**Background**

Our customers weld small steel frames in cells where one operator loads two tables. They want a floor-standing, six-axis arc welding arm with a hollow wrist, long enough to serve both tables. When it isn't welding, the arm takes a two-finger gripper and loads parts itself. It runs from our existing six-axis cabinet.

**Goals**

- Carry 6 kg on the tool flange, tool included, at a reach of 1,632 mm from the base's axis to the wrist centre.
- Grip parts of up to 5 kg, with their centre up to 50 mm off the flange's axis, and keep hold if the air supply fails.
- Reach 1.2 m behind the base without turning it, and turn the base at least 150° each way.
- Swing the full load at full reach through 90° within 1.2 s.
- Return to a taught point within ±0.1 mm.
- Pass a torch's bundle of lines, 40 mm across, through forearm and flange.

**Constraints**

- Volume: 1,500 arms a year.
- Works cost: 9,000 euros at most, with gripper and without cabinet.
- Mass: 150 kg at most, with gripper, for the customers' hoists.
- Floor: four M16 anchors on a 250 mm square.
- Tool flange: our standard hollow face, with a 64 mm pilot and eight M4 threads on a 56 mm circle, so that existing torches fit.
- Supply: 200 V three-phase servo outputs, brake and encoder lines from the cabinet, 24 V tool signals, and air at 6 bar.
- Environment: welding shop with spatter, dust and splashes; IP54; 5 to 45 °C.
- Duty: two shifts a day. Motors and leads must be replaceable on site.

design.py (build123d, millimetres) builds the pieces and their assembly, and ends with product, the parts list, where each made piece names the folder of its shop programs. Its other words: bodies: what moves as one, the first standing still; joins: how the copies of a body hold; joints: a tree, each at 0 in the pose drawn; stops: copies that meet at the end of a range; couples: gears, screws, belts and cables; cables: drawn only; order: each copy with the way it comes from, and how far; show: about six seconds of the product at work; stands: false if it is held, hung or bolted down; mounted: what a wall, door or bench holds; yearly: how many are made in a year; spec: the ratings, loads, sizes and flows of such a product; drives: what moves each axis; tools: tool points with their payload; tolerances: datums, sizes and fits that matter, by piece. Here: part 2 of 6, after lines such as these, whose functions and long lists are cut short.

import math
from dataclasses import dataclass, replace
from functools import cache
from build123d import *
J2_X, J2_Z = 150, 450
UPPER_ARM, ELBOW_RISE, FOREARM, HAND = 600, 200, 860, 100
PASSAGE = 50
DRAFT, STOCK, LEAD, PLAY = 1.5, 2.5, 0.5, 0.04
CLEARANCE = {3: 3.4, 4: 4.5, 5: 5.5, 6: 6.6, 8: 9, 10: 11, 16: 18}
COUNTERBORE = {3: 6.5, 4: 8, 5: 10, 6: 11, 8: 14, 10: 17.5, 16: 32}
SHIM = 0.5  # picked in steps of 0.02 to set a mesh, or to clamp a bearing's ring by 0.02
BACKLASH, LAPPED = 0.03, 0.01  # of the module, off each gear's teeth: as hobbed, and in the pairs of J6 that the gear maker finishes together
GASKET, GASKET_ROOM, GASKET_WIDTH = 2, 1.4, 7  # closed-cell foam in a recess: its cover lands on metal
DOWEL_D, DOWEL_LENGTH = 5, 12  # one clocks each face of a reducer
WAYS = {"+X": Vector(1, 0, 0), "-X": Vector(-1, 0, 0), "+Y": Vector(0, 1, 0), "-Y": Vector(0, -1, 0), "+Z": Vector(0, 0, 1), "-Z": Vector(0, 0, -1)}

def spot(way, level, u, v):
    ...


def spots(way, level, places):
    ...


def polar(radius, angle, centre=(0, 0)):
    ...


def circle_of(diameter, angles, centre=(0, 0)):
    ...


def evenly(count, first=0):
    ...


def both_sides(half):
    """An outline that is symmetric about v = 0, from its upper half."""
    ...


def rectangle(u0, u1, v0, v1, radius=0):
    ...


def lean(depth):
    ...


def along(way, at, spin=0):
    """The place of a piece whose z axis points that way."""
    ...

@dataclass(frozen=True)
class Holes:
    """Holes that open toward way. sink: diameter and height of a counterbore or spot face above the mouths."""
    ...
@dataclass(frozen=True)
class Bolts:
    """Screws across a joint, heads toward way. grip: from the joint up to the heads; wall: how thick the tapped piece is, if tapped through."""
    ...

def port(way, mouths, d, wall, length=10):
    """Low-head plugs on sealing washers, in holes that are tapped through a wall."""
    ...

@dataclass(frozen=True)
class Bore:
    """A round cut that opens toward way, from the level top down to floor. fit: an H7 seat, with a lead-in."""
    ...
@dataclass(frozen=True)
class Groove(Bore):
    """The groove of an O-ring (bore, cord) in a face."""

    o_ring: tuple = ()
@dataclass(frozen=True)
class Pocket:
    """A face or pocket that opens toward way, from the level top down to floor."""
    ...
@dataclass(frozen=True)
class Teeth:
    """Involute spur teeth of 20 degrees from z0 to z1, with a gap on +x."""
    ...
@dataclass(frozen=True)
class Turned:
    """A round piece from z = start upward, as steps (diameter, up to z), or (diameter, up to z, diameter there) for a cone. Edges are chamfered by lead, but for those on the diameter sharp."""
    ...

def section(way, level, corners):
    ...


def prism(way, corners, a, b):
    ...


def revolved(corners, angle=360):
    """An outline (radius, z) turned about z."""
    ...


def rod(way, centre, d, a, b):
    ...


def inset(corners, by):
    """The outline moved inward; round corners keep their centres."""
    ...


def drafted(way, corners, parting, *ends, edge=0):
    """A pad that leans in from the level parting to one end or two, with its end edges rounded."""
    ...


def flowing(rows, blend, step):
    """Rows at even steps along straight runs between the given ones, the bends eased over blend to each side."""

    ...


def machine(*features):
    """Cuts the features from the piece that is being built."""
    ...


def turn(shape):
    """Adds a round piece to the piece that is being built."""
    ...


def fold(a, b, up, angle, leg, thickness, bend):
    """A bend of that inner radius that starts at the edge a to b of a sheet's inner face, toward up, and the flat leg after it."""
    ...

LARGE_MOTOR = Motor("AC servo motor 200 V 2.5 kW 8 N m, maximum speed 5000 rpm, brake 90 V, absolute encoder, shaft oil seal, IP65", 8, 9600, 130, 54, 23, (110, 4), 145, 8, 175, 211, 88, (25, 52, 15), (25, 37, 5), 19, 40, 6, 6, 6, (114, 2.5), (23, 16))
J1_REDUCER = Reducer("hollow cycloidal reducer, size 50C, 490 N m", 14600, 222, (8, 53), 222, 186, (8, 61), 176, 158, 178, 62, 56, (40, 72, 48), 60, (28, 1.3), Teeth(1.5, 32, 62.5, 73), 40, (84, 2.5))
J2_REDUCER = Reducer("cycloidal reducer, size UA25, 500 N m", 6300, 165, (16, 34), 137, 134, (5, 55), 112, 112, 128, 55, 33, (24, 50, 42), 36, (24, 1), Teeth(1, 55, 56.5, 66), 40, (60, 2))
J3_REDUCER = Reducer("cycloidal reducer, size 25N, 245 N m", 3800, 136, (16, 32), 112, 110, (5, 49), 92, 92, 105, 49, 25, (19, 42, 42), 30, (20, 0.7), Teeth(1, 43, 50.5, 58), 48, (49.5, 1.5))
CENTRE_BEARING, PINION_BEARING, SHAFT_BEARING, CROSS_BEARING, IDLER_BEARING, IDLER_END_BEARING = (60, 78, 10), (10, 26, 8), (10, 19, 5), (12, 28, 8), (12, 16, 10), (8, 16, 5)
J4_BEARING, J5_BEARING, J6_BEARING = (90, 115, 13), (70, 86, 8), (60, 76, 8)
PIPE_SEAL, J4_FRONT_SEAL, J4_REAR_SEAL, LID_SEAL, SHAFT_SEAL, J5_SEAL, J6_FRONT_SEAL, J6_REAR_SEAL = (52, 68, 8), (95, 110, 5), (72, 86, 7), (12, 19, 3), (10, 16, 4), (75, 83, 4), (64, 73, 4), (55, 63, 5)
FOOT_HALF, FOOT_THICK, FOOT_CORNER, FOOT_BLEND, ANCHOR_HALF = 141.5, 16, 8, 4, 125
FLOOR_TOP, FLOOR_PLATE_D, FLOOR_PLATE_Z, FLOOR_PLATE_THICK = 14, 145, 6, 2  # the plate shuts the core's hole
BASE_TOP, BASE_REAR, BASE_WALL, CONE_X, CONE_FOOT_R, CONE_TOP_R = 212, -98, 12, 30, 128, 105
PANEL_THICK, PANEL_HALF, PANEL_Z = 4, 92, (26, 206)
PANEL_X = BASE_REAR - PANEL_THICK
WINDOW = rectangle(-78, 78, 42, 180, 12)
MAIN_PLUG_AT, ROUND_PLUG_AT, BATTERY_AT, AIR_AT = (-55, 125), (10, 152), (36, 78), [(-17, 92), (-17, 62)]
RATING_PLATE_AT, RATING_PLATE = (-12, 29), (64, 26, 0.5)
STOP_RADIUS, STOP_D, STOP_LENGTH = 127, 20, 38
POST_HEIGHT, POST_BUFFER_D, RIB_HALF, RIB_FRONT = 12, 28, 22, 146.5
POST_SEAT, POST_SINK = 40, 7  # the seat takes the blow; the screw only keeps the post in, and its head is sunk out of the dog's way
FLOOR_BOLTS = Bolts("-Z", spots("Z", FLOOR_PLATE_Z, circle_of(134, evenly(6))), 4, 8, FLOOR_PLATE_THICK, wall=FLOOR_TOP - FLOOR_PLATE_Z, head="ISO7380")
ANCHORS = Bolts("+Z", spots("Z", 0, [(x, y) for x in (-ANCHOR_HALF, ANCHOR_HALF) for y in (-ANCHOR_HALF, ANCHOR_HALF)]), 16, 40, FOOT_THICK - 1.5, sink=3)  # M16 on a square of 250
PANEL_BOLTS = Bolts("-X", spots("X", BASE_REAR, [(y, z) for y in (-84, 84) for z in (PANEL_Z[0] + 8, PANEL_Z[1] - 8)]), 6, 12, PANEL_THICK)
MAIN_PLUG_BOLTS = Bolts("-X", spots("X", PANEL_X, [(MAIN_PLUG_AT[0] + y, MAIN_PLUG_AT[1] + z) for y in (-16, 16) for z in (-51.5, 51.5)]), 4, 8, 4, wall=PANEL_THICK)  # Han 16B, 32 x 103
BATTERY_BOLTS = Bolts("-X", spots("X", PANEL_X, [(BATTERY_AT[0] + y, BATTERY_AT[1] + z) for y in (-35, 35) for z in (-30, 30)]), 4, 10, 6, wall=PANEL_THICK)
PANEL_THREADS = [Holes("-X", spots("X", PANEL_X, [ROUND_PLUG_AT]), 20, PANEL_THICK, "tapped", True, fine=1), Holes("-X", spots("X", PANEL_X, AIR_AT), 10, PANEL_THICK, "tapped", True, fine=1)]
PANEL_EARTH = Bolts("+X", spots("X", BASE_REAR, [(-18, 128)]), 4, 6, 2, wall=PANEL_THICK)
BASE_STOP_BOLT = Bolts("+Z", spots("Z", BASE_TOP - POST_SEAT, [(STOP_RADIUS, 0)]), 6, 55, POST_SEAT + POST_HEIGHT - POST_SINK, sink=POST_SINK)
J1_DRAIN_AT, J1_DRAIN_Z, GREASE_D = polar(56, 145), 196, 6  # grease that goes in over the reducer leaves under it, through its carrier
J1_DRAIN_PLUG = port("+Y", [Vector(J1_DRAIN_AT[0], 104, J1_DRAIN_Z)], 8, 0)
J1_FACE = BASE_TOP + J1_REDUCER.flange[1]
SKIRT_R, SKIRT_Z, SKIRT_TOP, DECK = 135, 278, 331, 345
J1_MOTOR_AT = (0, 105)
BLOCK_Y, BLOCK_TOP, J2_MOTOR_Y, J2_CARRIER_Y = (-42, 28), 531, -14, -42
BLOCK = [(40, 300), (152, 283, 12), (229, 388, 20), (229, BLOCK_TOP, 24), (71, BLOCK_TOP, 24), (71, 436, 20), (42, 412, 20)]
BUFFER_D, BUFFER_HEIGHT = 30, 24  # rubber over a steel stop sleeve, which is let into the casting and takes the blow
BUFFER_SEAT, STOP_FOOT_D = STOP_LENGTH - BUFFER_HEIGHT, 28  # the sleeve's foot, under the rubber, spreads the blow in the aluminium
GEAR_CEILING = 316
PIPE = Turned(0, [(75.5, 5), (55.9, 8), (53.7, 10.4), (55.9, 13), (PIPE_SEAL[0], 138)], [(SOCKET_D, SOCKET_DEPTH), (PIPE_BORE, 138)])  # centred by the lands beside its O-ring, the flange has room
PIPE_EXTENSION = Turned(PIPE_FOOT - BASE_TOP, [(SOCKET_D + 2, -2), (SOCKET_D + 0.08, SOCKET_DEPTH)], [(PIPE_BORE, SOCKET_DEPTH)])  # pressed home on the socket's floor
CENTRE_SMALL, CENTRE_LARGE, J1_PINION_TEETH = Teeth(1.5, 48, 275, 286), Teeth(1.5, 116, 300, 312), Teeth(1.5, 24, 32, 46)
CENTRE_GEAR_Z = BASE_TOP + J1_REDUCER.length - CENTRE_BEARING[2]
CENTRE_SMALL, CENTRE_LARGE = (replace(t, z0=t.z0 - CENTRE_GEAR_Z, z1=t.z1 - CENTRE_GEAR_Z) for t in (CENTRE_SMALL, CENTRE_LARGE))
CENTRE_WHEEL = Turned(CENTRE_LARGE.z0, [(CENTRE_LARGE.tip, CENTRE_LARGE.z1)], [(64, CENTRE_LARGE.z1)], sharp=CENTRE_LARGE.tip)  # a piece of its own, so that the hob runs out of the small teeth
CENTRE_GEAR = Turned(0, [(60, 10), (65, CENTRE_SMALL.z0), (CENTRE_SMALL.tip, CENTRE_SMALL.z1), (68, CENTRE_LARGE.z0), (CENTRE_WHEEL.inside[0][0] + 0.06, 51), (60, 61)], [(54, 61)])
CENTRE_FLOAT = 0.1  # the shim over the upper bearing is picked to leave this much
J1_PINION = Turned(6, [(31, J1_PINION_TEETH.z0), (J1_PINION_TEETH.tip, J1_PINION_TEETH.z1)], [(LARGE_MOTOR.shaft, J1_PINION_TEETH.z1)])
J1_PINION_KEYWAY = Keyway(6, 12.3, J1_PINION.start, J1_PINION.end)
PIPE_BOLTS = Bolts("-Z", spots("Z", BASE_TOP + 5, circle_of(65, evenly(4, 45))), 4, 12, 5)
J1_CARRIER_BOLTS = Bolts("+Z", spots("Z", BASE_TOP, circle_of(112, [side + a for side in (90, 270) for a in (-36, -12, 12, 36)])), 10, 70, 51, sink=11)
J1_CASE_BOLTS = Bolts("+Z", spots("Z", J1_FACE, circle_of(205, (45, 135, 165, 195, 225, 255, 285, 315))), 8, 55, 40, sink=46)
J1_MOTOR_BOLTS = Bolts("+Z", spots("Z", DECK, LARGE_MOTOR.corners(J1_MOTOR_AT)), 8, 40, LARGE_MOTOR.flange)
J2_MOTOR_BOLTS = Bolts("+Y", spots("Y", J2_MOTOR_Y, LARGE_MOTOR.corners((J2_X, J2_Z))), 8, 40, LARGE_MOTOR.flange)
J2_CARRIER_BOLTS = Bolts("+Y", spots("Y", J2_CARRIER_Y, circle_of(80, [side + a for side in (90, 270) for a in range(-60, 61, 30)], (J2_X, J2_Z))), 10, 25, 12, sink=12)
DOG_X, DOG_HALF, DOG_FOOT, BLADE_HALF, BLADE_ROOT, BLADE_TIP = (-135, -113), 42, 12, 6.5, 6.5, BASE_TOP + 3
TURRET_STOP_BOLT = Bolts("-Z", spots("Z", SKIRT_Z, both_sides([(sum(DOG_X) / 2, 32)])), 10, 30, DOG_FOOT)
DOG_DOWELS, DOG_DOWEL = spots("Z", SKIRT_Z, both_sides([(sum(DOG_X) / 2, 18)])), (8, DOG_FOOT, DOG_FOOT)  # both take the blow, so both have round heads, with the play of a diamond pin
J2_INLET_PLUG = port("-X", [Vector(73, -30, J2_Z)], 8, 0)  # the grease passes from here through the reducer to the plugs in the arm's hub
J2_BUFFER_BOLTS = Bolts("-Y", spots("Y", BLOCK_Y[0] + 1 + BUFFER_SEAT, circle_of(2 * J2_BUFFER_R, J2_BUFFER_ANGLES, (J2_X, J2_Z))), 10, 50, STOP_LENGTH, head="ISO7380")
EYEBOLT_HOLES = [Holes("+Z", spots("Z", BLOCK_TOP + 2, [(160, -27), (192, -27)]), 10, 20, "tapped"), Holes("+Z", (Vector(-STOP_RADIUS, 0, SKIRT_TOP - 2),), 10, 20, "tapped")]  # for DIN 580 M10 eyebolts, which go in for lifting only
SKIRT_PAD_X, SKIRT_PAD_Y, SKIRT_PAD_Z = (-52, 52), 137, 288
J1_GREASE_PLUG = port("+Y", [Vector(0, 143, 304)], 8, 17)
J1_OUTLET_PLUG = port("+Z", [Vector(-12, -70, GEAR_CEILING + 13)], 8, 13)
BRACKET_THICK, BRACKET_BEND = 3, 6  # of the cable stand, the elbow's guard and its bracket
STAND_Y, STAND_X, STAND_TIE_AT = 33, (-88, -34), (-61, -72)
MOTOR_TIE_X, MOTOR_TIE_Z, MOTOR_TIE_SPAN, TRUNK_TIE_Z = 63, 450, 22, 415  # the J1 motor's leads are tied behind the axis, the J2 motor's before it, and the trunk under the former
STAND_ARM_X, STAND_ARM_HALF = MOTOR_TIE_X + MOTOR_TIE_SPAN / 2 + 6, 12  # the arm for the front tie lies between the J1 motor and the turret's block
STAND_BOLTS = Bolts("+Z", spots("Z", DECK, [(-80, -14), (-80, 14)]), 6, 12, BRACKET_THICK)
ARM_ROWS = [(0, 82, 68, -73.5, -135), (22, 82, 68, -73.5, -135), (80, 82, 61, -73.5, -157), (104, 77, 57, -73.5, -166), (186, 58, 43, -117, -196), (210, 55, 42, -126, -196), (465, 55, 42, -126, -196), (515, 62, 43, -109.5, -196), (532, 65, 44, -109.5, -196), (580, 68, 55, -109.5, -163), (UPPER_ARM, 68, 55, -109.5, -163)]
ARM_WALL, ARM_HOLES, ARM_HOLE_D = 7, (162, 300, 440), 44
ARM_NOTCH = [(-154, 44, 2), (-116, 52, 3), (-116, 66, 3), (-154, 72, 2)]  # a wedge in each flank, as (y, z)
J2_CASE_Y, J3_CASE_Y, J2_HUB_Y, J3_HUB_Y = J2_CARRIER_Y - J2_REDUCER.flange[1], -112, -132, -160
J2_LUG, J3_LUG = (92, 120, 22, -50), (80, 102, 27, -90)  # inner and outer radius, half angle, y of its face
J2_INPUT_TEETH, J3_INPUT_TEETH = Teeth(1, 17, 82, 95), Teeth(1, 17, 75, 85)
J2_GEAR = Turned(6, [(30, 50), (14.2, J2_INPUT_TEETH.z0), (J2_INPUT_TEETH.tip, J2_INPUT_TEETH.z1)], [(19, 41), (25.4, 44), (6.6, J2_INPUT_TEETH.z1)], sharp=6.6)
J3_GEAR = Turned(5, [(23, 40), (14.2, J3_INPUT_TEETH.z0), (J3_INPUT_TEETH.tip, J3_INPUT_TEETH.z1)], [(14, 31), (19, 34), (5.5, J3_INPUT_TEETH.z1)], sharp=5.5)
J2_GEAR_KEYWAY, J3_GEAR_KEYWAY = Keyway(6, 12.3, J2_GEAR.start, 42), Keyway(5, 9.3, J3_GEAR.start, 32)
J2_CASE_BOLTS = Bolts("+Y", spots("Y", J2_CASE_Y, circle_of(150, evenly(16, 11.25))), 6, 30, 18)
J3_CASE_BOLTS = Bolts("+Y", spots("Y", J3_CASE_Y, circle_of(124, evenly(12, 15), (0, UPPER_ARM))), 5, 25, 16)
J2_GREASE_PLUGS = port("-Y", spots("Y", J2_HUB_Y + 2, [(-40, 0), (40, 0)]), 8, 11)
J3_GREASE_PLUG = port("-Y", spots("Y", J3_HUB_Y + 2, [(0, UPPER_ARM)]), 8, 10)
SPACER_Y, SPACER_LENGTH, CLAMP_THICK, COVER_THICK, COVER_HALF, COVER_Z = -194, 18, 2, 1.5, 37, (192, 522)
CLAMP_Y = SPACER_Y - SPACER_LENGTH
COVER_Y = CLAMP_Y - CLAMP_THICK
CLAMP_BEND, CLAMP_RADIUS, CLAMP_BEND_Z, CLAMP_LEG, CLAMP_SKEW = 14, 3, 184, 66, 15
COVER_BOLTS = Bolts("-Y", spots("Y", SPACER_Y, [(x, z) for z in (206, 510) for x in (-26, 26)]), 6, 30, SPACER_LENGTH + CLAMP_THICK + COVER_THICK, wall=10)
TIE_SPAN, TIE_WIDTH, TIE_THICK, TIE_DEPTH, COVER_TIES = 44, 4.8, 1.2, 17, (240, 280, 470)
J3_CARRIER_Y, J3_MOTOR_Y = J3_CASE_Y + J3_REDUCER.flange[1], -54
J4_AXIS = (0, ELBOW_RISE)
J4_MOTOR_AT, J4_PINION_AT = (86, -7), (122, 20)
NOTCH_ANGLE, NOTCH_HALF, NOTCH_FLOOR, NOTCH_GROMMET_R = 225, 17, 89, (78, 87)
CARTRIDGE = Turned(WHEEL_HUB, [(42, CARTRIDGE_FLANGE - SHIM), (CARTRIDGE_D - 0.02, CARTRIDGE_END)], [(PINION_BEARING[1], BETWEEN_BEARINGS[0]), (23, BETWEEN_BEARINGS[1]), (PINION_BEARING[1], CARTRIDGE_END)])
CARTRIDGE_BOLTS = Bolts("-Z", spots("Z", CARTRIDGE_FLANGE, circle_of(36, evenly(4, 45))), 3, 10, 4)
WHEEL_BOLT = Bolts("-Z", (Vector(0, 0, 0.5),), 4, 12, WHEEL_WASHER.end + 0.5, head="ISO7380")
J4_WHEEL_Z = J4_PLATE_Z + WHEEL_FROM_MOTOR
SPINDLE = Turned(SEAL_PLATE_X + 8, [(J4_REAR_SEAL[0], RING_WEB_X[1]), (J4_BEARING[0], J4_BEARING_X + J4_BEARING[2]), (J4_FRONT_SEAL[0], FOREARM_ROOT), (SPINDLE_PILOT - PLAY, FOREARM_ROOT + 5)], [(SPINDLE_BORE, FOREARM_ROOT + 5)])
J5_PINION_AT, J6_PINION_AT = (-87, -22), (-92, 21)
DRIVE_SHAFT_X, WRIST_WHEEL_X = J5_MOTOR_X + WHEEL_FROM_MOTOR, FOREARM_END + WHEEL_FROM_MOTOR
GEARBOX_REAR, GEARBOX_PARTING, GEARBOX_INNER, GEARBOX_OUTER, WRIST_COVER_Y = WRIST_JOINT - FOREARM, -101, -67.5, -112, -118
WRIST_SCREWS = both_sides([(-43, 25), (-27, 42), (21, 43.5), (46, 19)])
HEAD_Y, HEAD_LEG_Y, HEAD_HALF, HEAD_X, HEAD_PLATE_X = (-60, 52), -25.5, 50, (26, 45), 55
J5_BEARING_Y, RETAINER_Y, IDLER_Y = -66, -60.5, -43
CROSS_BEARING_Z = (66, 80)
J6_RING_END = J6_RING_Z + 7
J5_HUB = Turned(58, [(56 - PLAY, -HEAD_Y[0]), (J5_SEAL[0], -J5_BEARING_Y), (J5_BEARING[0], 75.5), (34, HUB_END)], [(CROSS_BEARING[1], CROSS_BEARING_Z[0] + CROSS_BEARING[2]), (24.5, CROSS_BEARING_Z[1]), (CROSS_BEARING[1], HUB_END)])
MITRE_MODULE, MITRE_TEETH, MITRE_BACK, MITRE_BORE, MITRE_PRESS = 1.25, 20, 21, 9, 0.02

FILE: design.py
MITRE_KEY_SEAT = Pocket("+X", rectangle(-1.5, 1.5, 11.5, 19.5, 1.5), MITRE_BORE / 2 - 1.8, MITRE_BORE / 2 + 0.1)
CROSS_SHAFT = Turned(52, [(MITRE_BORE + MITRE_PRESS, MITRE_BACK - IDLER_Y + SHIM), (15, CROSS_BEARING_Z[0]), (CROSS_BEARING[0], J6_RING_END - 0.5)], lead=0.3)
CROSS_SPACER = Turned(J5_HUB.inside[0][1], [(15.5, CROSS_BEARING_Z[1])], [(12.2, CROSS_BEARING_Z[1])], 0.3)  # its length sets the bearings' preload
CROSS_KEY_SEAT = Pocket("+X", rectangle(-2, 2, 90.5, 102.5, 2), 3.5, 6)
CROSS_MITRE_SEAT = replace(MITRE_KEY_SEAT, corners=[(y, z - IDLER_Y, r) for y, z, r in MITRE_KEY_SEAT.corners])
CROSS_BOLT = Bolts("+Z", (Vector(0, 0, CROSS_SHAFT.end),), 4, 12, WHEEL_BOLT.grip, head="ISO7380")
# Pieces on the J6 axis: their z is the x of the head.
IDLER_TEETH, J6_GEAR_TEETH = Teeth(1, 18, 35, 44, LAPPED), Teeth(1, 68, 35.5, 43.5, LAPPED)
IDLER = Turned(9, [(MITRE_BORE + MITRE_PRESS, MITRE_BACK), (IDLER_BEARING[0], 34.1), (15, IDLER_TEETH.z0), (IDLER_TEETH.tip, IDLER_TEETH.z1), (10, 45.5), (IDLER_END_BEARING[0], 50.5)], lead=0.3)  # the needles run on its hardened journal
CUP_PRESS = 0.03  # the needle bearing's seat is R6, as a drawn cup needs in light metal
J6_BEARING_X, NOSE_END, CAP_END = 74, 80.5, 88
J6_GEAR = Turned(J6_GEAR_TEETH.z0, [(J6_GEAR_TEETH.tip, J6_GEAR_TEETH.z1), (63.5, J6_BEARING_X)], [(56.4, J6_GEAR_TEETH.z1 + 5), (56, J6_BEARING_X)], 0.3, J6_GEAR_TEETH.tip)  # relieved under the teeth, so that the press fit doesn't swell them
# The nose's pilot is ground off its bearing's axis: turned from hole to hole, the nose closes the J6 gear's mesh.
NOSE_PILOT, NOSE_ECCENTRIC = 76, (0, 0.05)
NOSE = Turned(HEAD_PLATE_X - 2, [(NOSE_PILOT + 0.2, HEAD_PLATE_X), (100, HEAD_PLATE_X + 4), (88, NOSE_END)], [(70.5, J6_BEARING_X - SHIM), (J6_BEARING[1], NOSE_END)])
NOSE_CAP = Turned(NOSE_END, [(88, CAP_END)], [(J6_BEARING[1], J6_BEARING_X + 8), (70.5, CAP_END - 4), (J6_FRONT_SEAL[1], CAP_END)])  # its face is too narrow for an O-ring and takes flange sealant, which is not drawn
FLANGE = Turned(HEAD_X[0] + 1, [(J6_REAR_SEAL[0], J6_GEAR.start - 1), (J6_GEAR.inside[1][0] + 0.08, J6_BEARING_X + 0.2), (J6_BEARING[0], J6_BEARING_X + 8), (64 - 0.02, HAND)], [(PASSAGE, HAND)])  # the J6 gear passes freely over the rear seal's track
WRIST_COVER_BOLTS = Bolts("-Y", spots("Y", GEARBOX_OUTER, WRIST_SCREWS), 4, 14, GEARBOX_OUTER - WRIST_COVER_Y)
J5_RETAINER_BOLTS = Bolts("+Y", spots("Y", GEARBOX_INNER, WRIST_SCREWS), 4, 10, 2.8, sink=4.2)
HEAD_BOLTS = Bolts("-Y", spots("Y", HEAD_Y[0], circle_of(46, range(60, 301, 48))), 4, 30, 19)
RING_BOLTS = Bolts("-Y", spots("Y", -J5_HUB.outside[2][1], circle_of(46, (-40, 40))), 4, 10, 3.5)  # they keep the ring gear on the hub until the head is bolted on
HUB_DOWEL_AT, HUB_DOWEL_LENGTH = (-23, 0), 28  # through ring gear and hub into the head
HUB_OIL_AT, HEAD_OIL_AT = circle_of(41, (-20, 20)), [(-33.5, -9.5), (-33.5, 9.5)]  # the wrist's oil passes to the mitre gears, and on to the J6 gear
NOSE_PLUG = port("+Z", [Vector(66, 0, 43.5)], 6, 8.5, 8)  # it vents the head while the oil is filled
HEAD_PLATE_BOLTS = Bolts("+X", spots("X", HEAD_X[1], [(y, z) for y in (-50, 43) for z in (-41, 41)]), 4, 14, 5.5, sink=4.5)
HEAD_DOWELS = spots("X", HEAD_X[1], [(-53, 28), (46, -28)])
NOSE_BOLTS = Bolts("+X", spots("X", HEAD_PLATE_X, circle_of(94, evenly(8, 22.5))), 3, 10, 4)
CAP_BOLTS = Bolts("+X", spots("X", NOSE_END, circle_of(82, evenly(12, 15))), 3, 12, CAP_END - NOSE_END, head="ISO7380")
WRIST_GLASS_HOLE = Holes("-Y", spots("Y", WRIST_COVER_Y, [(0, 31)]), 16, GEARBOX_OUTER - WRIST_COVER_Y, "tapped", True, fine=1.5)
WRIST_VENT, WRIST_INLETS, WRIST_OUTLET = (port("-Y", spots("Y", WRIST_COVER_Y + 0.5, places), d, GEARBOX_OUTER - WRIST_COVER_Y - 0.5, 8) for d, places in ((5, [(21, 30)]), (6, [(-28, 0), (37, 0)]), (8, [(21, -30)])))
WRIST_O_RING = (86, 1.5)
SPUR_ROOM_D = CARTRIDGE.outside[0][0] + 1

# ================================================================ leads: diameter, and place across the cable pipe
LARGE_POWER_D, J3_POWER_D, SMALL_POWER_D, ENCODER_D, HOSE_D, TOOL_LEAD_D = 10, 7, 6.5, 5, 6, 7
SWITCH_LEAD_D = 4.5  # the gripper's, four cores of 0.25 mm2
TRUNK_D = [J3_POWER_D, ENCODER_D, *(SMALL_POWER_D, ENCODER_D) * 3, HOSE_D, HOSE_D, TOOL_LEAD_D]
TRUNK_AT, ROUND_LANES = (0, -7.5), sorted(circle_of(8.4, evenly(3)) + circle_of(22.6, evenly(8, 10)))
TURRET_LEADS = [(LARGE_POWER_D, (-6, 14)), (ENCODER_D, (-17, 6)), (LARGE_POWER_D, (6, 14)), (ENCODER_D, (17, 6))]
TRUNK_LEADS = [(d, (TRUNK_AT[0] - u, TRUNK_AT[1] - v)) for d, (u, v) in zip(TRUNK_D, ROUND_LANES)]
MOTOR_TIE_LEADS = [(LARGE_POWER_D, (-2.5, LARGE_POWER_D / 2)), (ENCODER_D, (4.6, ENCODER_D / 2))]
WRIST_LEADS, NOTCH_LANES = [ENCODER_D, SMALL_POWER_D] * 2, [7.5 * (k - 1.5) for k in range(4)]
# A shrunk sleeve holds the wrist motors' leads down on the conduit all through the spindle, 0.9 clear of its bore. Beyond it they are set in a loose coil, which J4 winds in to 31 and out to 41 radius.
LEAD_ANGLES, LEAD_SLEEVE_X, LEAD_SLEEVE_WALL = [NOTCH_ANGLE + 12 * (k - 1.5) for k in range(4)], (SPINDLE.start - 2, 222), 0.6
COIL_X, COIL_R, COIL_PITCH, COIL_TURNS = 242, 35.5, 24, 3.75
SPIRAL_X, SPIRAL_R, SPIRAL_PITCH, SPIRAL_TURNS, SPIRAL_STARTS = 148, 19, 40, 6.5, (210, 330, 90)  # of the gripper's two hoses and its lead, inside the conduit

# ================================================================ gripper: z is the x of the flange
GRIPPER_X, GRIPPER_END, GRIPPER_HALF, JAW_END, JAW_Y, JAW_STROKE, FINGER_THICK = 132, 172, (45, 20), 192, (27, 39), 10, 18
# With the adapter unscrewed, the collars of both air fittings and the ring of the switches' plug stand free in its open back
GRIPPER_AIR_AT, FITTING_D, FITTING_WAY, FITTING_LENGTH, GRIPPER_PLUG_LENGTH = [(-15, 0), (15, 0)], 10, 12.5, 26, 32
ADAPTER = Turned(HAND - 3, [(72, GRIPPER_X)], [(64, HAND), (44, GRIPPER_X - 10), (FITTING_WAY, GRIPPER_X)])
TOOL_HOLES = Holes("+X", spots("X", HAND, circle_of(56, evenly(8, 22.5))), 4, 9, "tapped")
TOOL_DOWEL = spots("X", HAND, [(0, 28)])
ADAPTER_BOLTS = Bolts("+X", tuple(p for p in TOOL_HOLES.mouths if abs(p.Z) > abs(p.Y)), 4, 20, 13, sink=GRIPPER_X - HAND - 13)
GRIPPER_BOLTS = Bolts("-X", spots("X", GRIPPER_X, [(y, z) for y in (-11, 11) for z in (-11, 11)]), 5, 20, 10)
PAD_Y, PAD_THICK, PAD = 30, 2, rectangle(256, 271, -8, 8, 2)  # rubber, for a friction of 0.5
FINGER = [(178, JAW_Y[1]), (178, 48, 2), (208, 48, 20), (238, 54, 40), (272, 44, 8), (274, PAD_Y, 2), (254, PAD_Y, 3), (236, 39, 24), (212, 27, 4), (197, 27, 2), (197, JAW_Y[1], 4.5)]
FINGER_BOLTS = Bolts("+Y", spots("Y", JAW_Y[1], [(185, -4.5), (185, 4.5)]), 4, 16, 9)


# ================================================================ where the turned pieces and bought units sit in their links
ORIGIN = Vector(0, 0, 0)
ON_X, ON_J5 = along("+X", ORIGIN), along("-Y", ORIGIN)
ON_J4 = along("+X", spot("X", 0, *J4_AXIS))
MAIN_PLUG_SEAT, BATTERY_SEAT = (along("-X", spot("X", PANEL_X, *at)) for at in (MAIN_PLUG_AT, BATTERY_AT))
J1_SEAT = Pos(0, 0, BASE_TOP)
J2_SEAT, J2_CASE_SEAT = along("-Y", (J2_X, J2_CARRIER_Y, J2_Z)), along("-Y", (0, J2_CARRIER_Y, 0))
J3_SEAT, J3_CASE_SEAT = along("-Y", (0, J3_CARRIER_Y, 0)), along("-Y", (0, J3_CARRIER_Y, UPPER_ARM))
J4_CARTRIDGE = along("+Z", spot("Z", J4_WHEEL_Z, *J4_PINION_AT))
J5_CARTRIDGE, J6_CARTRIDGE = (along("+X", spot("X", WRIST_WHEEL_X - FOREARM, *at)) for at in (J5_PINION_AT, J6_PINION_AT))


def dowel_holes(way, places, d, depth, through=False):
    return Holes(way, places, d, depth, "reamed", through)


def facing(holes):
    """The same dowel's hole in the piece across the joint."""
    return replace(holes, way={"+": "-", "-": "+"}[holes.way[0]] + holes.way[1])


# Each pin is pressed into the casting with its lands across the radius, and slides into the reducer
J1_CARRIER_DOWEL, J1_CASE_DOWEL, J2_CARRIER_DOWEL, J2_CASE_DOWEL, J3_CARRIER_DOWEL, J3_CASE_DOWEL = (
    dowel_holes(way, spots(way, level, [at]), DOWEL_D, DOWEL_LENGTH / 2 + 1)
    for way, level, at in (("+Z", BASE_TOP, polar(56, 35)), ("-Z", J1_FACE, (102.5, 0)), ("-Y", J2_CARRIER_Y, (J2_X, J2_Z + 25)), ("+Y", J2_CASE_Y, (75, 0)), ("-Y", J3_CARRIER_Y, (0, 20.5)), ("+Y", J3_CASE_Y, (62, UPPER_ARM)))
)


def cartridge_threads(seat):
    return CARTRIDGE_BOLTS.tapped.within(seat.inverse())


def buffer_seats(bolts):
    """For each buffer, its spot face and the bore that its stop sleeve stands in."""
    face = bolts.joint[0].Y - BUFFER_SEAT
    return [Bore("-Y", (p.X, p.Z), BUFFER_D + 2, face, face - 3) for p in bolts.joint], [Bore("-Y", (p.X, p.Z), STOP_FOOT_D, p.Y, face, fit=True) for p in bolts.joint]


def groove(way, centre, level, o_ring):
    """The groove for an O-ring (bore, cord) in a face: it squeezes the cord by a quarter."""
    bore, cord = o_ring
    return Groove(way, centre, bore + 2.6 * cord, level - math.copysign(0.75 * cord, sum(WAYS[way])), level, island=bore - 0.2 * cord, o_ring=o_ring)


def rebate(way, centre, level, o_ring):
    """A groove at the mouth of a bore: what sits in the bore is its inner wall."""
    return replace(groove(way, centre, level, o_ring), island=0)


def shim(bore, outside, *holes):
    with BuildPart() as ring:
        with BuildSketch():
            Circle(outside / 2)
            Circle(bore / 2, mode=Mode.SUBTRACT)
        extrude(amount=SHIM)
        if holes:
            machine(*holes)
    return ring.part


def gasket_rims(recess):
    return inset(recess.corners, 0.3), inset(recess.corners, GASKET_WIDTH - 0.5)


def gasket(recess):
    """A foam frame in the recess round a window."""
    with BuildPart() as frame:
        for rim, mode in zip(gasket_rims(recess), (Mode.ADD, Mode.SUBTRACT)):
            extrude(section(recess.way, recess.floor, rim), GASKET, dir=WAYS[recess.way], mode=mode)
    return frame.part


# ================================================================ base
def base_plan(radius, rear):
    return [(rear, -radius, 10), (CONE_X + radius, -radius, radius), (CONE_X + radius, radius, radius), (rear, radius, 10)]


@cache
def base_outside():
    top, rear = BASE_TOP - 2, BASE_REAR - STOCK
    corner = FOOT_HALF - FOOT_CORNER
    foot = both_sides([(FOOT_HALF, corner, 6), (corner, FOOT_HALF, 6), (72, FOOT_HALF, 10), (56, 130, 10), (-46, 130, 10), (-62, FOOT_HALF, 10), (-corner, FOOT_HALF, 6), (-FOOT_HALF, corner, 6)])
    wall = base_plan(CONE_FOOT_R - 1.2, rear - 3.4)
    blend = Solid.make_loft([section("Z", FOOT_THICK + up * FOOT_BLEND, inset(wall, -out * FOOT_BLEND)).outer_wire() for up, out in ((-0.1, 1.3), (0.3, 0.35), (1.1, -0.1))])
    with BuildPart() as base:
        loft([section("Z", 10, base_plan(CONE_FOOT_R, rear - 3.6)), section("Z", top, base_plan(CONE_TOP_R, rear))], ruled=True)
        fillet(base.faces().sort_by(Axis.Z)[-1].edges(), 6)
        add(blend & drafted("Z", inset(foot, 3.2), 10, 30))
        add(prism("Y", [(FOOT_HALF - 0.5, 0), (170, 0), (170, 220), (FOOT_HALF - 4.5, 220)], -100, 100), mode=Mode.SUBTRACT)  # flat front
        add(drafted("Z", rectangle(100, 160, -RIB_HALF, RIB_HALF), -STOCK, BASE_TOP + STOCK, edge=2) - prism("Y", [(RIB_FRONT, -3), (170, -3), (170, 220), (RIB_FRONT - 4, 220)], -100, 100))  # rib for the stop, with the datum at its foot
        add(revolved([(0, 200), (95, 200), (94, BASE_TOP + 3 + STOCK), (0, BASE_TOP + 3 + STOCK)]))
        add(drafted("Z", foot, -STOCK, FOOT_THICK, edge=2.5))
        add(drafted("Z", rectangle(BASE_REAR - 1, -74, 112, 136, 6), 8, 56, edge=5))  # earth lug, run down to the foot
    return base.part


@cache
def base_core():
    with BuildPart() as core:
        loft([section("Z", z, [(-80, -r, 14), (124 - lean(z), -r, r - 6), (124 - lean(z), r, r - 6), (-80, r, 14)]) for z, r in ((FLOOR_TOP, CONE_FOOT_R - BASE_WALL), (183, CONE_TOP_R - BASE_WALL + 3))], ruled=True)
        fillet(core.edges().group_by(Axis.Z)[0] + core.edges().group_by(Axis.Z)[-1], 8)
        add(revolved([(0, -40), (54, -40), (56, -STOCK), (56, 20), (0, 20)]))
        add(revolved([(0, 180), (40, 180), (40, 218), (38, 250), (0, 250)]))
        add(prism("X", WINDOW, BASE_REAR - 12, -70))
        add(prism("Y", [(108, 190), (108, 150, 10), (130, 124), (130, 190)], -RIB_HALF, RIB_HALF), mode=Mode.SUBTRACT)  # boss round the seat of the stop
    return core.part


BASE_UNDERSIDE = Pocket("-Z", rectangle(-160, 160, -160, 160), 0, -6)
BASE_RELIEF = Pocket("-Z", rectangle(-48, 58, -155, 155), 5, 0)
BASE_DATUM = Pocket("-Z", rectangle(FOOT_HALF + 0.5, 166, -34, 34), 14, -6)
FLOOR_PLATE_SEAT = Bore("-Z", (0, 0), FLOOR_PLATE_D + 1, FLOOR_PLATE_Z, 0)
FLOOR_GROOVE = groove("-Z", (0, 0), FLOOR_PLATE_Z, (118, 2))
BASE_CROWN = Bore("+Z", (0, 0), 196, BASE_TOP + 3, BASE_TOP + 6)
BASE_PILOT = Bore("+Z", (0, 0), J1_REDUCER.carrier, BASE_TOP, BASE_TOP + 3, fit=True)
BASE_GROOVES = [groove("+Z", (0, 0), BASE_TOP, (bore, 2)) for bore in (90, 130)]  # on both sides of the carrier's bolts
BASE_STOP_FACE = Pocket("+Z", rectangle(98, 150, -26, 26), BASE_TOP, BASE_TOP + 3)
POST_BORE = Bore("+Z", (STOP_RADIUS, 0), STOP_D, BASE_TOP - POST_SEAT, BASE_TOP, fit=True)

J1_DRAIN_HOLE = replace(J1_DRAIN_PLUG.tapped, sink=(16, 5))
J1_DRAIN_WAYS = [Holes("+Z", spots("Z", BASE_TOP, [J1_DRAIN_AT]), GREASE_D, BASE_TOP - J1_DRAIN_Z + 4), Holes("+Y", J1_DRAIN_PLUG.joint, J1_DRAIN_HOLE.drill, J1_DRAIN_PLUG.joint[0].Y - J1_DRAIN_AT[1])]
BASE_PANEL_FACE = Pocket("-X", rectangle(-150, 150, 22, 228), BASE_REAR, BASE_REAR - 7)
PANEL_RECESS = Pocket("-X", inset(WINDOW, -GASKET_WIDTH), BASE_REAR + GASKET_ROOM, BASE_REAR)
EARTH_HOLE = Holes("-X", spots("X", BASE_REAR, [(127, 44)]), 6, 12, "tapped")
RATING_LEAN = math.degrees(math.atan((CONE_FOOT_R - CONE_TOP_R) / 200))
RATING_SEAT = Pos(RATING_PLATE_AT[0], CONE_FOOT_R, 10) * Rot(RATING_LEAN - 90, 0, 0) * Pos(0, 10 - RATING_PLATE_AT[1] - 4, 0)


def make_base():
    with BuildPart() as base:
        add(base_outside())
        add(base_core(), mode=Mode.SUBTRACT)
        machine(BASE_UNDERSIDE, BASE_DATUM, BASE_CROWN, BASE_STOP_FACE, BASE_PANEL_FACE)
        machine(BASE_RELIEF, BASE_PILOT, PANEL_RECESS, POST_BORE, J1_DRAIN_HOLE, J1_DRAIN_WAYS[0])
        machine(FLOOR_PLATE_SEAT, *BASE_GROOVES)
        machine(FLOOR_GROOVE, ANCHORS.clear, J1_CARRIER_BOLTS.tapped, J1_CARRIER_DOWEL, BASE_STOP_BOLT.tapped, PANEL_BOLTS.tapped, EARTH_HOLE)
        machine(FLOOR_BOLTS.tapped, J1_DRAIN_WAYS[1])
    return base.part


def make_floor_plate():
    with BuildPart() as plate:
        with BuildSketch(Plane.XY.offset(FLOOR_PLATE_Z)):
            Circle(FLOOR_PLATE_D / 2)
        extrude(amount=-FLOOR_PLATE_THICK)
        machine(FLOOR_BOLTS.clear)
    return plate.part


def make_panel_gasket():
    return gasket(PANEL_RECESS)


PANEL_TAPPED = [MAIN_PLUG_BOLTS.tapped, BATTERY_BOLTS.tapped, PANEL_EARTH.tapped, *PANEL_THREADS]


def make_connector_panel():
    (y, z), (by, bz) = MAIN_PLUG_AT, BATTERY_AT
    with BuildPart() as panel:
        extrude(section("X", PANEL_X, rectangle(-PANEL_HALF, PANEL_HALF, *PANEL_Z, 5)), PANEL_THICK, dir=(1, 0, 0))
        machine(Pocket("-X", rectangle(y - 17.5, y + 17.5, z - 43, z + 43, 2), BASE_REAR, PANEL_X))  # Han 16B cut-out, 35 x 86
        machine(Pocket("-X", rectangle(by - 30, by + 30, bz - 30, bz + 30, 6), BASE_REAR, PANEL_X))
        machine(PANEL_BOLTS.clear, *PANEL_TAPPED)
    return panel.part


def make_rating_plate():
    with BuildPart() as plate:
        with BuildSketch():
            RectangleRounded(*RATING_PLATE[:2], 1.5)
        extrude(amount=RATING_PLATE[2])
    return plate.part


STOP_PLAY = 0.02
STOP_SHANK, POST_LENGTH = STOP_D - STOP_PLAY, POST_SEAT + POST_HEIGHT
STOP_SLEEVE = Turned(0, [(STOP_FOOT_D - STOP_PLAY, BUFFER_SEAT), (STOP_SHANK, STOP_LENGTH)], [(10.5, STOP_LENGTH)])
STOP_POST = Turned(0, [(STOP_SHANK, POST_LENGTH)], [(CLEARANCE[BASE_STOP_BOLT.d], BASE_STOP_BOLT.grip), (COUNTERBORE[BASE_STOP_BOLT.d], POST_LENGTH)])


def make_stop_post():
    with BuildPart() as post:
        turn(STOP_POST)
    return post.part


def make_stop_sleeve():
    with BuildPart() as sleeve:
        turn(STOP_SLEEVE)
    return sleeve.part


# ================================================================ J1
def make_cable_pipe():
    with BuildPart() as pipe:
        turn(PIPE)
        machine(PIPE_BOLTS.clear.within(J1_SEAT))
    return pipe.part


def make_pipe_extension():
    with BuildPart() as extension:
        turn(PIPE_EXTENSION)
    return extension.part


def make_centre_gear():
    with BuildPart() as gear:
        turn(CENTRE_GEAR)
        machine(CENTRE_SMALL)
    return gear.part


def make_centre_wheel():
    with BuildPart() as wheel:
        turn(CENTRE_WHEEL)
        machine(CENTRE_LARGE)
    return wheel.part


def make_centre_shim():
    return shim(CENTRE_RELIEF.d + 1, CENTRE_BEARING[1] - 0.3)


def make_j1_pinion():
    with BuildPart() as pinion:
        turn(J1_PINION)
        machine(J1_PINION_TEETH, J1_PINION_KEYWAY)
    return pinion.part


@cache
def turret_outside():
    deck = DECK + 6
    with BuildPart() as turret:
        add(revolved([(0, J1_FACE - 4), (96, J1_FACE - 4), (111, J1_FACE - 2), (111, 273), (SKIRT_R, SKIRT_Z + 1, 2), (SKIRT_R, 297, 14), (116, SKIRT_TOP - 3, 8), (0, SKIRT_TOP + 5)]))
        add(drafted("Y", BLOCK, 0, *BLOCK_Y, edge=6))
        add(drafted("Y", rectangle(-70, 70, 312, deck, 6), 0, 172, edge=5))  # seat of the J1 motor
        add(drafted("Y", rectangle(-88, 60, 316, deck, 6), 0, -44, 40, edge=5))
        add(drafted("Y", [(-34, 330), (-30, 282, 22), (30, 282, 22), (34, 330)], 0, 145, edge=4))  # round the J1 pinion
        add(drafted("Y", rectangle(-141, -100, SKIRT_Z - STOCK, SKIRT_TOP + 1, 4), 0, -18, 18, edge=3))  # lug for the rear eyebolt
        add(drafted("Y", rectangle(DOG_X[0] - 3, -100, SKIRT_Z - STOCK - 1, 308, 4), 0, -DOG_HALF - 3, DOG_HALF + 3, edge=2))  # pad for the dog
        add(drafted("Y", rectangle(132, 212, 500, BLOCK_TOP + 5, 4), 0, BLOCK_Y[0] - 0.5, edge=2))
        add(drafted("Y", rectangle(J2_X + 60, J2_X + 84, J2_Z - 12, J2_Z + 12, 3), 0, BLOCK_Y[0] + 1, edge=2))  # pad for the J2 zero mark, run back to the parting
        for x in SKIRT_PAD_X:
            add(drafted("Y", rectangle(x - 19, x + 19, SKIRT_Z - 3, 309, 6), 0, -SKIRT_PAD_Y - STOCK, SKIRT_PAD_Y + STOCK))
        add(J2_SEAT * revolved([(0, -5), (66, -5), (63, 3 + STOCK), (0, 3 + STOCK)]))
    return turret.part


TURRET_POCKET = [(83, 338, 10), (141, 338, 10), (153, 300, 3), (217, 391, 14), (217, 517, 14), (83, 517, 14)]


@cache
def turret_cores():
    gear_room = revolved([(0, J1_FACE - 40), (88, J1_FACE - 40), (88.5, GEAR_CEILING - STOCK, 4), (26, GEAR_CEILING - STOCK), (26, DECK + 40), (0, DECK + 40)])
    return gear_room, prism("Y", TURRET_POCKET, J2_MOTOR_Y + STOCK, BLOCK_Y[1] + 8)


J1_CASE_FACE = Bore("-Z", (0, 0), 232, J1_FACE, J1_FACE - 7, island=160)
J1_CASE_PILOT = Bore("-Z", (0, 0), J1_REDUCER.pilot, BASE_TOP + J1_REDUCER.case[1] + 1, J1_FACE, fit=True)
J1_GEAR_ROOM = Bore("-Z", (0, 0), 182, GEAR_CEILING, J1_CASE_PILOT.floor)
CENTRE_BEARING_SEAT = Bore("-Z", (0, 0), CENTRE_BEARING[1], CENTRE_GEAR_Z + CENTRE_GEAR.end + SHIM + CENTRE_FLOAT, GEAR_CEILING, fit=True)
CENTRE_RELIEF = Bore("-Z", (0, 0), 72, CENTRE_BEARING_SEAT.floor + 3, CENTRE_BEARING_SEAT.floor)
TURRET_STOP_FACE = Pocket("-Z", rectangle(-154, DOG_X[1] + 0.5, -DOG_HALF - 10, DOG_HALF + 10, 8.5), SKIRT_Z, SKIRT_Z - 5)
DOG_DOWEL_HOLES = dowel_holes("-Z", DOG_DOWELS, DOG_DOWEL[0], DOG_FOOT + 1)
TURRET_DECK = Pocket("+Z", [(-100, -56), (39, -56), (39, 39.5), (64, 39.5, 10.2), (84, 80, 20), (84, 184), (-100, 184)], DECK, DECK + 7)
EYEBOLT_FACE = Pocket("+Z", rectangle(124, 220, BLOCK_Y[0] - 10, 10), EYEBOLT_HOLES[0].mouths[0].Z, BLOCK_TOP + 6)
REAR_EYEBOLT_FACE = Pocket("+Z", rectangle(-STOP_RADIUS - 24, -STOP_RADIUS + 14, -28, 28, 8.5), EYEBOLT_HOLES[1].mouths[0].Z, SKIRT_TOP + 2)  # it runs out over three sides of the lug, and leaves no rim
PIPE_SEAL_SEAT = Bore("+Z", (0, 0), PIPE_SEAL[1], DECK - PIPE_SEAL[2], DECK, fit=True)
PIPE_WAY = Bore("+Z", (0, 0), 58, CENTRE_RELIEF.floor - 1, PIPE_SEAL_SEAT.floor)
J1_MOTOR_PILOT = Bore("+Z", J1_MOTOR_AT, LARGE_MOTOR.pilot[0], DECK - 4.5, DECK, fit=True)
J1_PINION_ROOM = Bore("+Z", J1_MOTOR_AT, 44, 288, J1_MOTOR_PILOT.floor)
J2_MOTOR_FACE = Pocket("+Y", rectangle(J2_X - 69, J2_X + 69, J2_Z - 69, J2_Z + 69, 13), J2_MOTOR_Y, BLOCK_Y[1])
J2_MOTOR_PILOT = Bore("+Y", (J2_X, J2_Z), LARGE_MOTOR.pilot[0], J2_MOTOR_Y - 4.5, J2_MOTOR_Y, fit=True)
J2_GEAR_WAY = Bore("+Y", (J2_X, J2_Z), 38, J2_CARRIER_Y - 1, J2_MOTOR_PILOT.floor)
J2_BOSS_FACE = Bore("-Y", (J2_X, J2_Z), 138, J2_CARRIER_Y - 3, J2_CARRIER_Y - 6)
J2_CARRIER_PILOT = Bore("-Y", (J2_X, J2_Z), J2_REDUCER.carrier, J2_CARRIER_Y, J2_BOSS_FACE.floor, fit=True)
J2_CARRIER_GROOVE = groove("-Y", (J2_X, J2_Z), J2_CARRIER_Y, (98, 2))
J2_BUFFER_FACES, J2_BUFFER_SEATS = buffer_seats(J2_BUFFER_BOLTS)
SKIRT_FACES = [Pocket(way, rectangle(*span, SKIRT_Z - 12, 311), side * SKIRT_PAD_Y, side * (SKIRT_PAD_Y + 3)) for way, side, span in (("-Y", -1, (-82, 82)), ("+Y", 1, (-79, -33)), ("+Y", 1, (33, 79)))]
SKIRT_HOLES = [Holes(way, spots("Y", side * SKIRT_PAD_Y, [(x, SKIRT_PAD_Z + 2) for x in SKIRT_PAD_X]), 10, 16, "tapped") for way, side in (("-Y", -1), ("+Y", 1))]
J1_GREASE_HOLE, J1_OUTLET_HOLE = replace(J1_GREASE_PLUG.tapped, sink=(18, 3)), replace(J1_OUTLET_PLUG.tapped, sink=(18, 4))
J2_INLET_HOLE = replace(J2_INLET_PLUG.tapped, sink=(16, 3))
J2_INLET_WAY = Holes("-X", J2_INLET_PLUG.joint, GREASE_D, J2_X - J2_GEAR_WAY.d / 2 - J2_INLET_PLUG.joint[0].X + 2, through=True)


def make_turret():
    with BuildPart() as turret:
        add(turret_outside())
        add(turret_cores(), mode=Mode.SUBTRACT)
        machine(J1_CASE_FACE, J1_GEAR_ROOM, TURRET_STOP_FACE, TURRET_DECK, EYEBOLT_FACE, REAR_EYEBOLT_FACE, J2_MOTOR_FACE, J2_BOSS_FACE, *SKIRT_FACES, *J2_BUFFER_FACES)
        machine(J1_CASE_PILOT, CENTRE_BEARING_SEAT, PIPE_SEAL_SEAT, J1_MOTOR_PILOT, J2_MOTOR_PILOT, J2_CARRIER_PILOT, *J2_BUFFER_SEATS)
        machine(CENTRE_RELIEF, PIPE_WAY, J1_PINION_ROOM, J2_GEAR_WAY)
        machine(J1_CASE_BOLTS.clear, J2_CARRIER_BOLTS.clear, J1_MOTOR_BOLTS.tapped, J2_MOTOR_BOLTS.tapped, TURRET_STOP_BOLT.tapped, STAND_BOLTS.tapped)
        machine(J2_CARRIER_GROOVE, J1_CASE_DOWEL, J2_CARRIER_DOWEL, J2_BUFFER_BOLTS.tapped, J1_GREASE_HOLE, J1_OUTLET_HOLE, J2_INLET_HOLE, *EYEBOLT_HOLES, *SKIRT_HOLES)
        machine(DOG_DOWEL_HOLES, J2_INLET_WAY)
    return turret.part


DOG_BLANK = rectangle(-DOG_HALF, DOG_HALF, BLADE_TIP, SKIRT_Z)
DOG_FLANKS = [Pocket("-X", rectangle(*sorted((side * BLADE_HALF, side * (DOG_HALF + 11))), BLADE_TIP - 11, SKIRT_Z - DOG_FOOT, BLADE_ROOT), DOG_X[1] + 0.5, DOG_X[0]) for side in (-1, 1)]
DOG_HOLES = [TURRET_STOP_BOLT.clear, dowel_holes("+Z", DOG_DOWELS, DOG_DOWEL[0], DOG_FOOT, True)]


def make_stop_dog():
    with BuildPart() as dog:
        extrude(section("X", DOG_X[0], DOG_BLANK), DOG_X[1] - DOG_X[0], dir=(1, 0, 0))
        machine(*DOG_FLANKS, *DOG_HOLES)
    return dog.part


def tie_slots(place, span=TIE_SPAN):
    """Two slots for a cable tie, in a sheet whose outer face is z = 0 of place."""
    return [place * prism("Z", rectangle(x - 1.5, x + 1.5, -3.5, 3.5, 1), -3.5, 0.5) for x in (-span / 2, span / 2)]


STAND_TIE_SEATS = [along("-Z", spot("Z", DECK, *STAND_TIE_AT)), along("+Y", (STAND_TIE_AT[0], STAND_Y + BRACKET_THICK, TRUNK_TIE_Z))]
MOTOR_TIE_SEATS = [Location(Plane((side * MOTOR_TIE_X, STAND_Y + BRACKET_THICK, MOTOR_TIE_Z), x_dir=(side, 0, 0), z_dir=(0, 0, side))) for side in (-1, 1)]


def make_cable_stand():
    t, (x0, x1) = BRACKET_THICK, STAND_X
    z, low, high = DECK + t + BRACKET_BEND, MOTOR_TIE_Z - STAND_ARM_HALF, MOTOR_TIE_Z + STAND_ARM_HALF
    arm = [(35, low, 4), (STAND_ARM_X, low, 4), (STAND_ARM_X, high, 4), (35, high, 4)]
    with BuildPart() as stand:
        extrude(section("Y", STAND_Y, [(x0, z), (x1, z), (x1, z + 9, 2), (35, z + 9, 4), *arm, (35, 495, 4), (-66, 495, 6), (x0, 424, 10)]), t, dir=(0, 1, 0))
        add(fold((x0, STAND_Y, z), (x1, STAND_Y, z), (0, -1, 0), 90, 112, t, BRACKET_BEND))
        machine(STAND_BOLTS.clear)
        add([slot for seat in MOTOR_TIE_SEATS for slot in tie_slots(seat * Rot(-90, 0, 0), MOTOR_TIE_SPAN)], mode=Mode.SUBTRACT)
        add([slot for seat in STAND_TIE_SEATS for slot in tie_slots(seat)], mode=Mode.SUBTRACT)
    return stand.part


# ================================================================ upper arm
def arm_section(inner_half, outer_half, inner_y, outer_y):
    """Half of the arm's section, as (x, y): both faces are crowned for the mould's parting at x = 0."""
    return [(0, inner_y), (inner_half, inner_y - lean(inner_half) * 0.7, 2), (inner_half, inner_y - 22, 24), (outer_half, outer_y + lean(outer_half), 8), (0, outer_y)]


def arm_loft(rows):
    whole = lambda half: half + [(-x, *rest) for x, *rest in half[-2:0:-1]]
    return Solid.make_loft([section("Z", z, whole(arm_section(*sizes))).outer_wire() for z, *sizes in rows])


def arm_lug(lug, centre, towards):
    """A stop lug on the inner face. Its radial ends meet the buffers."""
    near, far, half, face = lug
    (x0, z0), (x1, z1) = polar(near, 90 - half), polar(far, 90 - half)
    corners = [(0, z0 - 1, 0), (x0, z0, 4), (x1, z1, 4), (0, far, 0), (-x1, z1, 4), (-x0, z0, 4)]
    return prism("Y", [(x, centre + towards * z, radius) for x, z, radius in corners], face + STOCK, face - 46)


@cache
def arm_outside():
    rows = flowing(ARM_ROWS, 20, 20)
    hubs = [Solid.revolve(section("Z", z, arm_section(*sizes)), 180, Axis((0, 0, z), (0, way, 0))) for (z, *sizes), way in ((rows[0], 1), (rows[-1], -1))]
    with BuildPart() as arm:
        add(arm_loft(rows).fuse(*hubs, glue=True))
        add([arm_lug(J2_LUG, 0, 1), arm_lug(J3_LUG, UPPER_ARM, -1)])
        add([Solid.make_loft([section("X", side * x, inset(ARM_NOTCH, -e)).outer_wire() for x, e in ((65, 0), (90, 4))], ruled=True) for side in (-1, 1)], mode=Mode.SUBTRACT)
    return arm.part


@cache
def arm_cores():
    rows = [(z, a - ARM_WALL, b - ARM_WALL + 1.5, c - ARM_WALL - 1.5, d + 10.5) for z, a, b, c, d in flowing(ARM_ROWS, 20, 20)[4:27]]
    with BuildPart() as hollow:
        add(arm_loft(rows))
        add(prism("Y", rectangle(-80, 80, 60, 110 + ARM_WALL), J2_HUB_Y + ARM_WALL, -215), mode=Mode.SUBTRACT)  # floor of the recess round J2
        add([rod("Y", (0, z), ARM_HOLE_D, -150, -70) for z in ARM_HOLES])
    j2_room = J2_CASE_SEAT * revolved([(0, 0), (64.5, 0), (64.5, 66, 3), (57, 66), (55, 77, 4), (0, 77)])
    j3_room = J3_CASE_SEAT * revolved([(0, 0), (52.5, 0), (52.5, 59, 3), (46, 59), (44, 68, 4), (0, 68)])
    j2_recess = prism("Y", [(-57, -57, 54), (57, -57, 54), (54, 45, 100), (45, 100, 8), (0, 110, 90), (-45, 100, 8), (-54, 45, 100)], J2_HUB_Y, -215)
    j3_recess = prism("Y", [(45, UPPER_ARM + 45, 44), (-45, UPPER_ARM + 45, 44), (-44, UPPER_ARM - 14, 40), (-33, 544, 8), (0, 540, 60), (33, 544, 8), (44, UPPER_ARM - 14, 40)], J3_HUB_Y, -215)
    return hollow.part, j2_room, j3_room, j2_recess, j3_recess


J2_CASE_FACE = Bore("+Y", (0, 0), 166, J2_CASE_Y, J2_CASE_Y + 3, island=120)
J3_CASE_FACE = Bore("+Y", (0, UPPER_ARM), 138, J3_CASE_Y, J3_CASE_Y + 3, island=96)
J2_CASE_PILOT = Bore("+Y", (0, 0), J2_REDUCER.pilot, -110, J2_CASE_Y, fit=True)
J3_CASE_PILOT = Bore("+Y", (0, UPPER_ARM), J3_REDUCER.pilot, -141, J3_CASE_Y, fit=True)
LUG_FACES = [Pocket("+Y", rectangle(-58, 58, *sorted(centre + way * r for r in (near - 18, far + 12))), face, face + 6) for (near, far, _, face), centre, way in ((J2_LUG, 0, 1), (J3_LUG, UPPER_ARM, -1))]
COVER_HOLES = replace(COVER_BOLTS.tapped, sink=(14, 4))
ARM_GREASE_HOLES = [replace(plugs.tapped, sink=(24, 3)) for plugs in (J2_GREASE_PLUGS, J3_GREASE_PLUG)]


def make_upper_arm():
    with BuildPart() as arm:
        add(arm_outside())
        for core in arm_cores():
            add(core, mode=Mode.SUBTRACT)
        machine(J2_CASE_FACE, J3_CASE_FACE, *LUG_FACES)
        machine(J2_CASE_PILOT, J3_CASE_PILOT)
        machine(J2_CASE_BOLTS.tapped, J3_CASE_BOLTS.tapped, J2_CASE_DOWEL, J3_CASE_DOWEL, COVER_HOLES, *ARM_GREASE_HOLES)
    return arm.part


def make_j2_input_gear():
    with BuildPart() as gear:
        turn(J2_GEAR)
        machine(J2_INPUT_TEETH, J2_GEAR_KEYWAY)
    return gear.part


def make_j3_input_gear():
    with BuildPart() as gear:
        turn(J3_GEAR)
        machine(J3_INPUT_TEETH, J3_GEAR_KEYWAY)
    return gear.part


COVER_TIE_SEATS = [along("-Y", (0, COVER_Y - COVER_THICK, z)) for z in COVER_TIES]
LOWER_TIE_SEATS = [along("-Y", (0, CLAMP_Y + CLAMP_RADIUS, CLAMP_BEND_Z)) * Rot(CLAMP_BEND, 0, 0) * Pos(0, -along_leg, CLAMP_RADIUS + CLAMP_THICK) for along_leg in (14, 38, 59)]
UPPER_TIE_SEAT = along("-Y", (-3, COVER_Y, 538), CLAMP_SKEW)
TIE_SEATS = [*LOWER_TIE_SEATS, *COVER_TIE_SEATS, UPPER_TIE_SEAT]


def make_cable_cover():
    t, half = COVER_THICK, COVER_HALF - 2 * COVER_THICK
    with BuildPart() as cover:
        extrude(section("Y", COVER_Y, rectangle(-half, half, *COVER_Z)), t, dir=(0, -1, 0))
        for side in (-1, 1):
            add(fold(*[(side * half, COVER_Y, z) for z in COVER_Z[::-side]], (0, 1, 0), 90, 11, t, t))
        machine(COVER_BOLTS.clear)
        add([slot for seat in COVER_TIE_SEATS for slot in tie_slots(seat)], mode=Mode.SUBTRACT)
    return cover.part


def make_lower_clamp():
    half = COVER_HALF - 4
    with BuildPart() as clamp:
        extrude(section("Y", CLAMP_Y, [(-half, CLAMP_BEND_Z), (half, CLAMP_BEND_Z), (half, 218, 4), (-half, 218, 4)]), CLAMP_THICK, dir=(0, -1, 0))
        add(fold((half, CLAMP_Y, CLAMP_BEND_Z), (-half, CLAMP_Y, CLAMP_BEND_Z), (0, 1, 0), CLAMP_BEND, CLAMP_LEG, CLAMP_THICK, CLAMP_RADIUS))
        machine(COVER_BOLTS.clear)
        add([slot for seat in LOWER_TIE_SEATS for slot in tie_slots(seat)], mode=Mode.SUBTRACT)
    return clamp.part

def make_upper_clamp():
    half = COVER_HALF - 4
    with BuildPart() as clamp:
        extrude(section("Y", CLAMP_Y, [(-half, 498, 4), (half, 498, 4), (half, 535, 10), (half - 7, 562, 4), (-half - 9, 544, 4), (-half, 524, 10)]), CLAMP_THICK, dir=(0, -1, 0))
        machine(COVER_BOLTS.clear)
        add(tie_slots(UPPER_TIE_SEAT), mode=Mode.SUBTRACT)
    return clamp.part


# ================================================================ elbow
def octagon(flats, radius, crown):
    """The barrel's section. Top and bottom are crowned for the mould's parting at y = 0."""
    h, s = flats / 2, flats / 2 * math.tan(math.radians(22.5))
    right = [(0, h + crown), (s, h, radius), (h, s, radius), (h, -s, radius), (s, -h, radius), (0, -h - crown)]
    return [(y, ELBOW_RISE + z, *r) for y, z, *r in right + [(-y, *rest) for y, *rest in right[-2:0:-1]]]
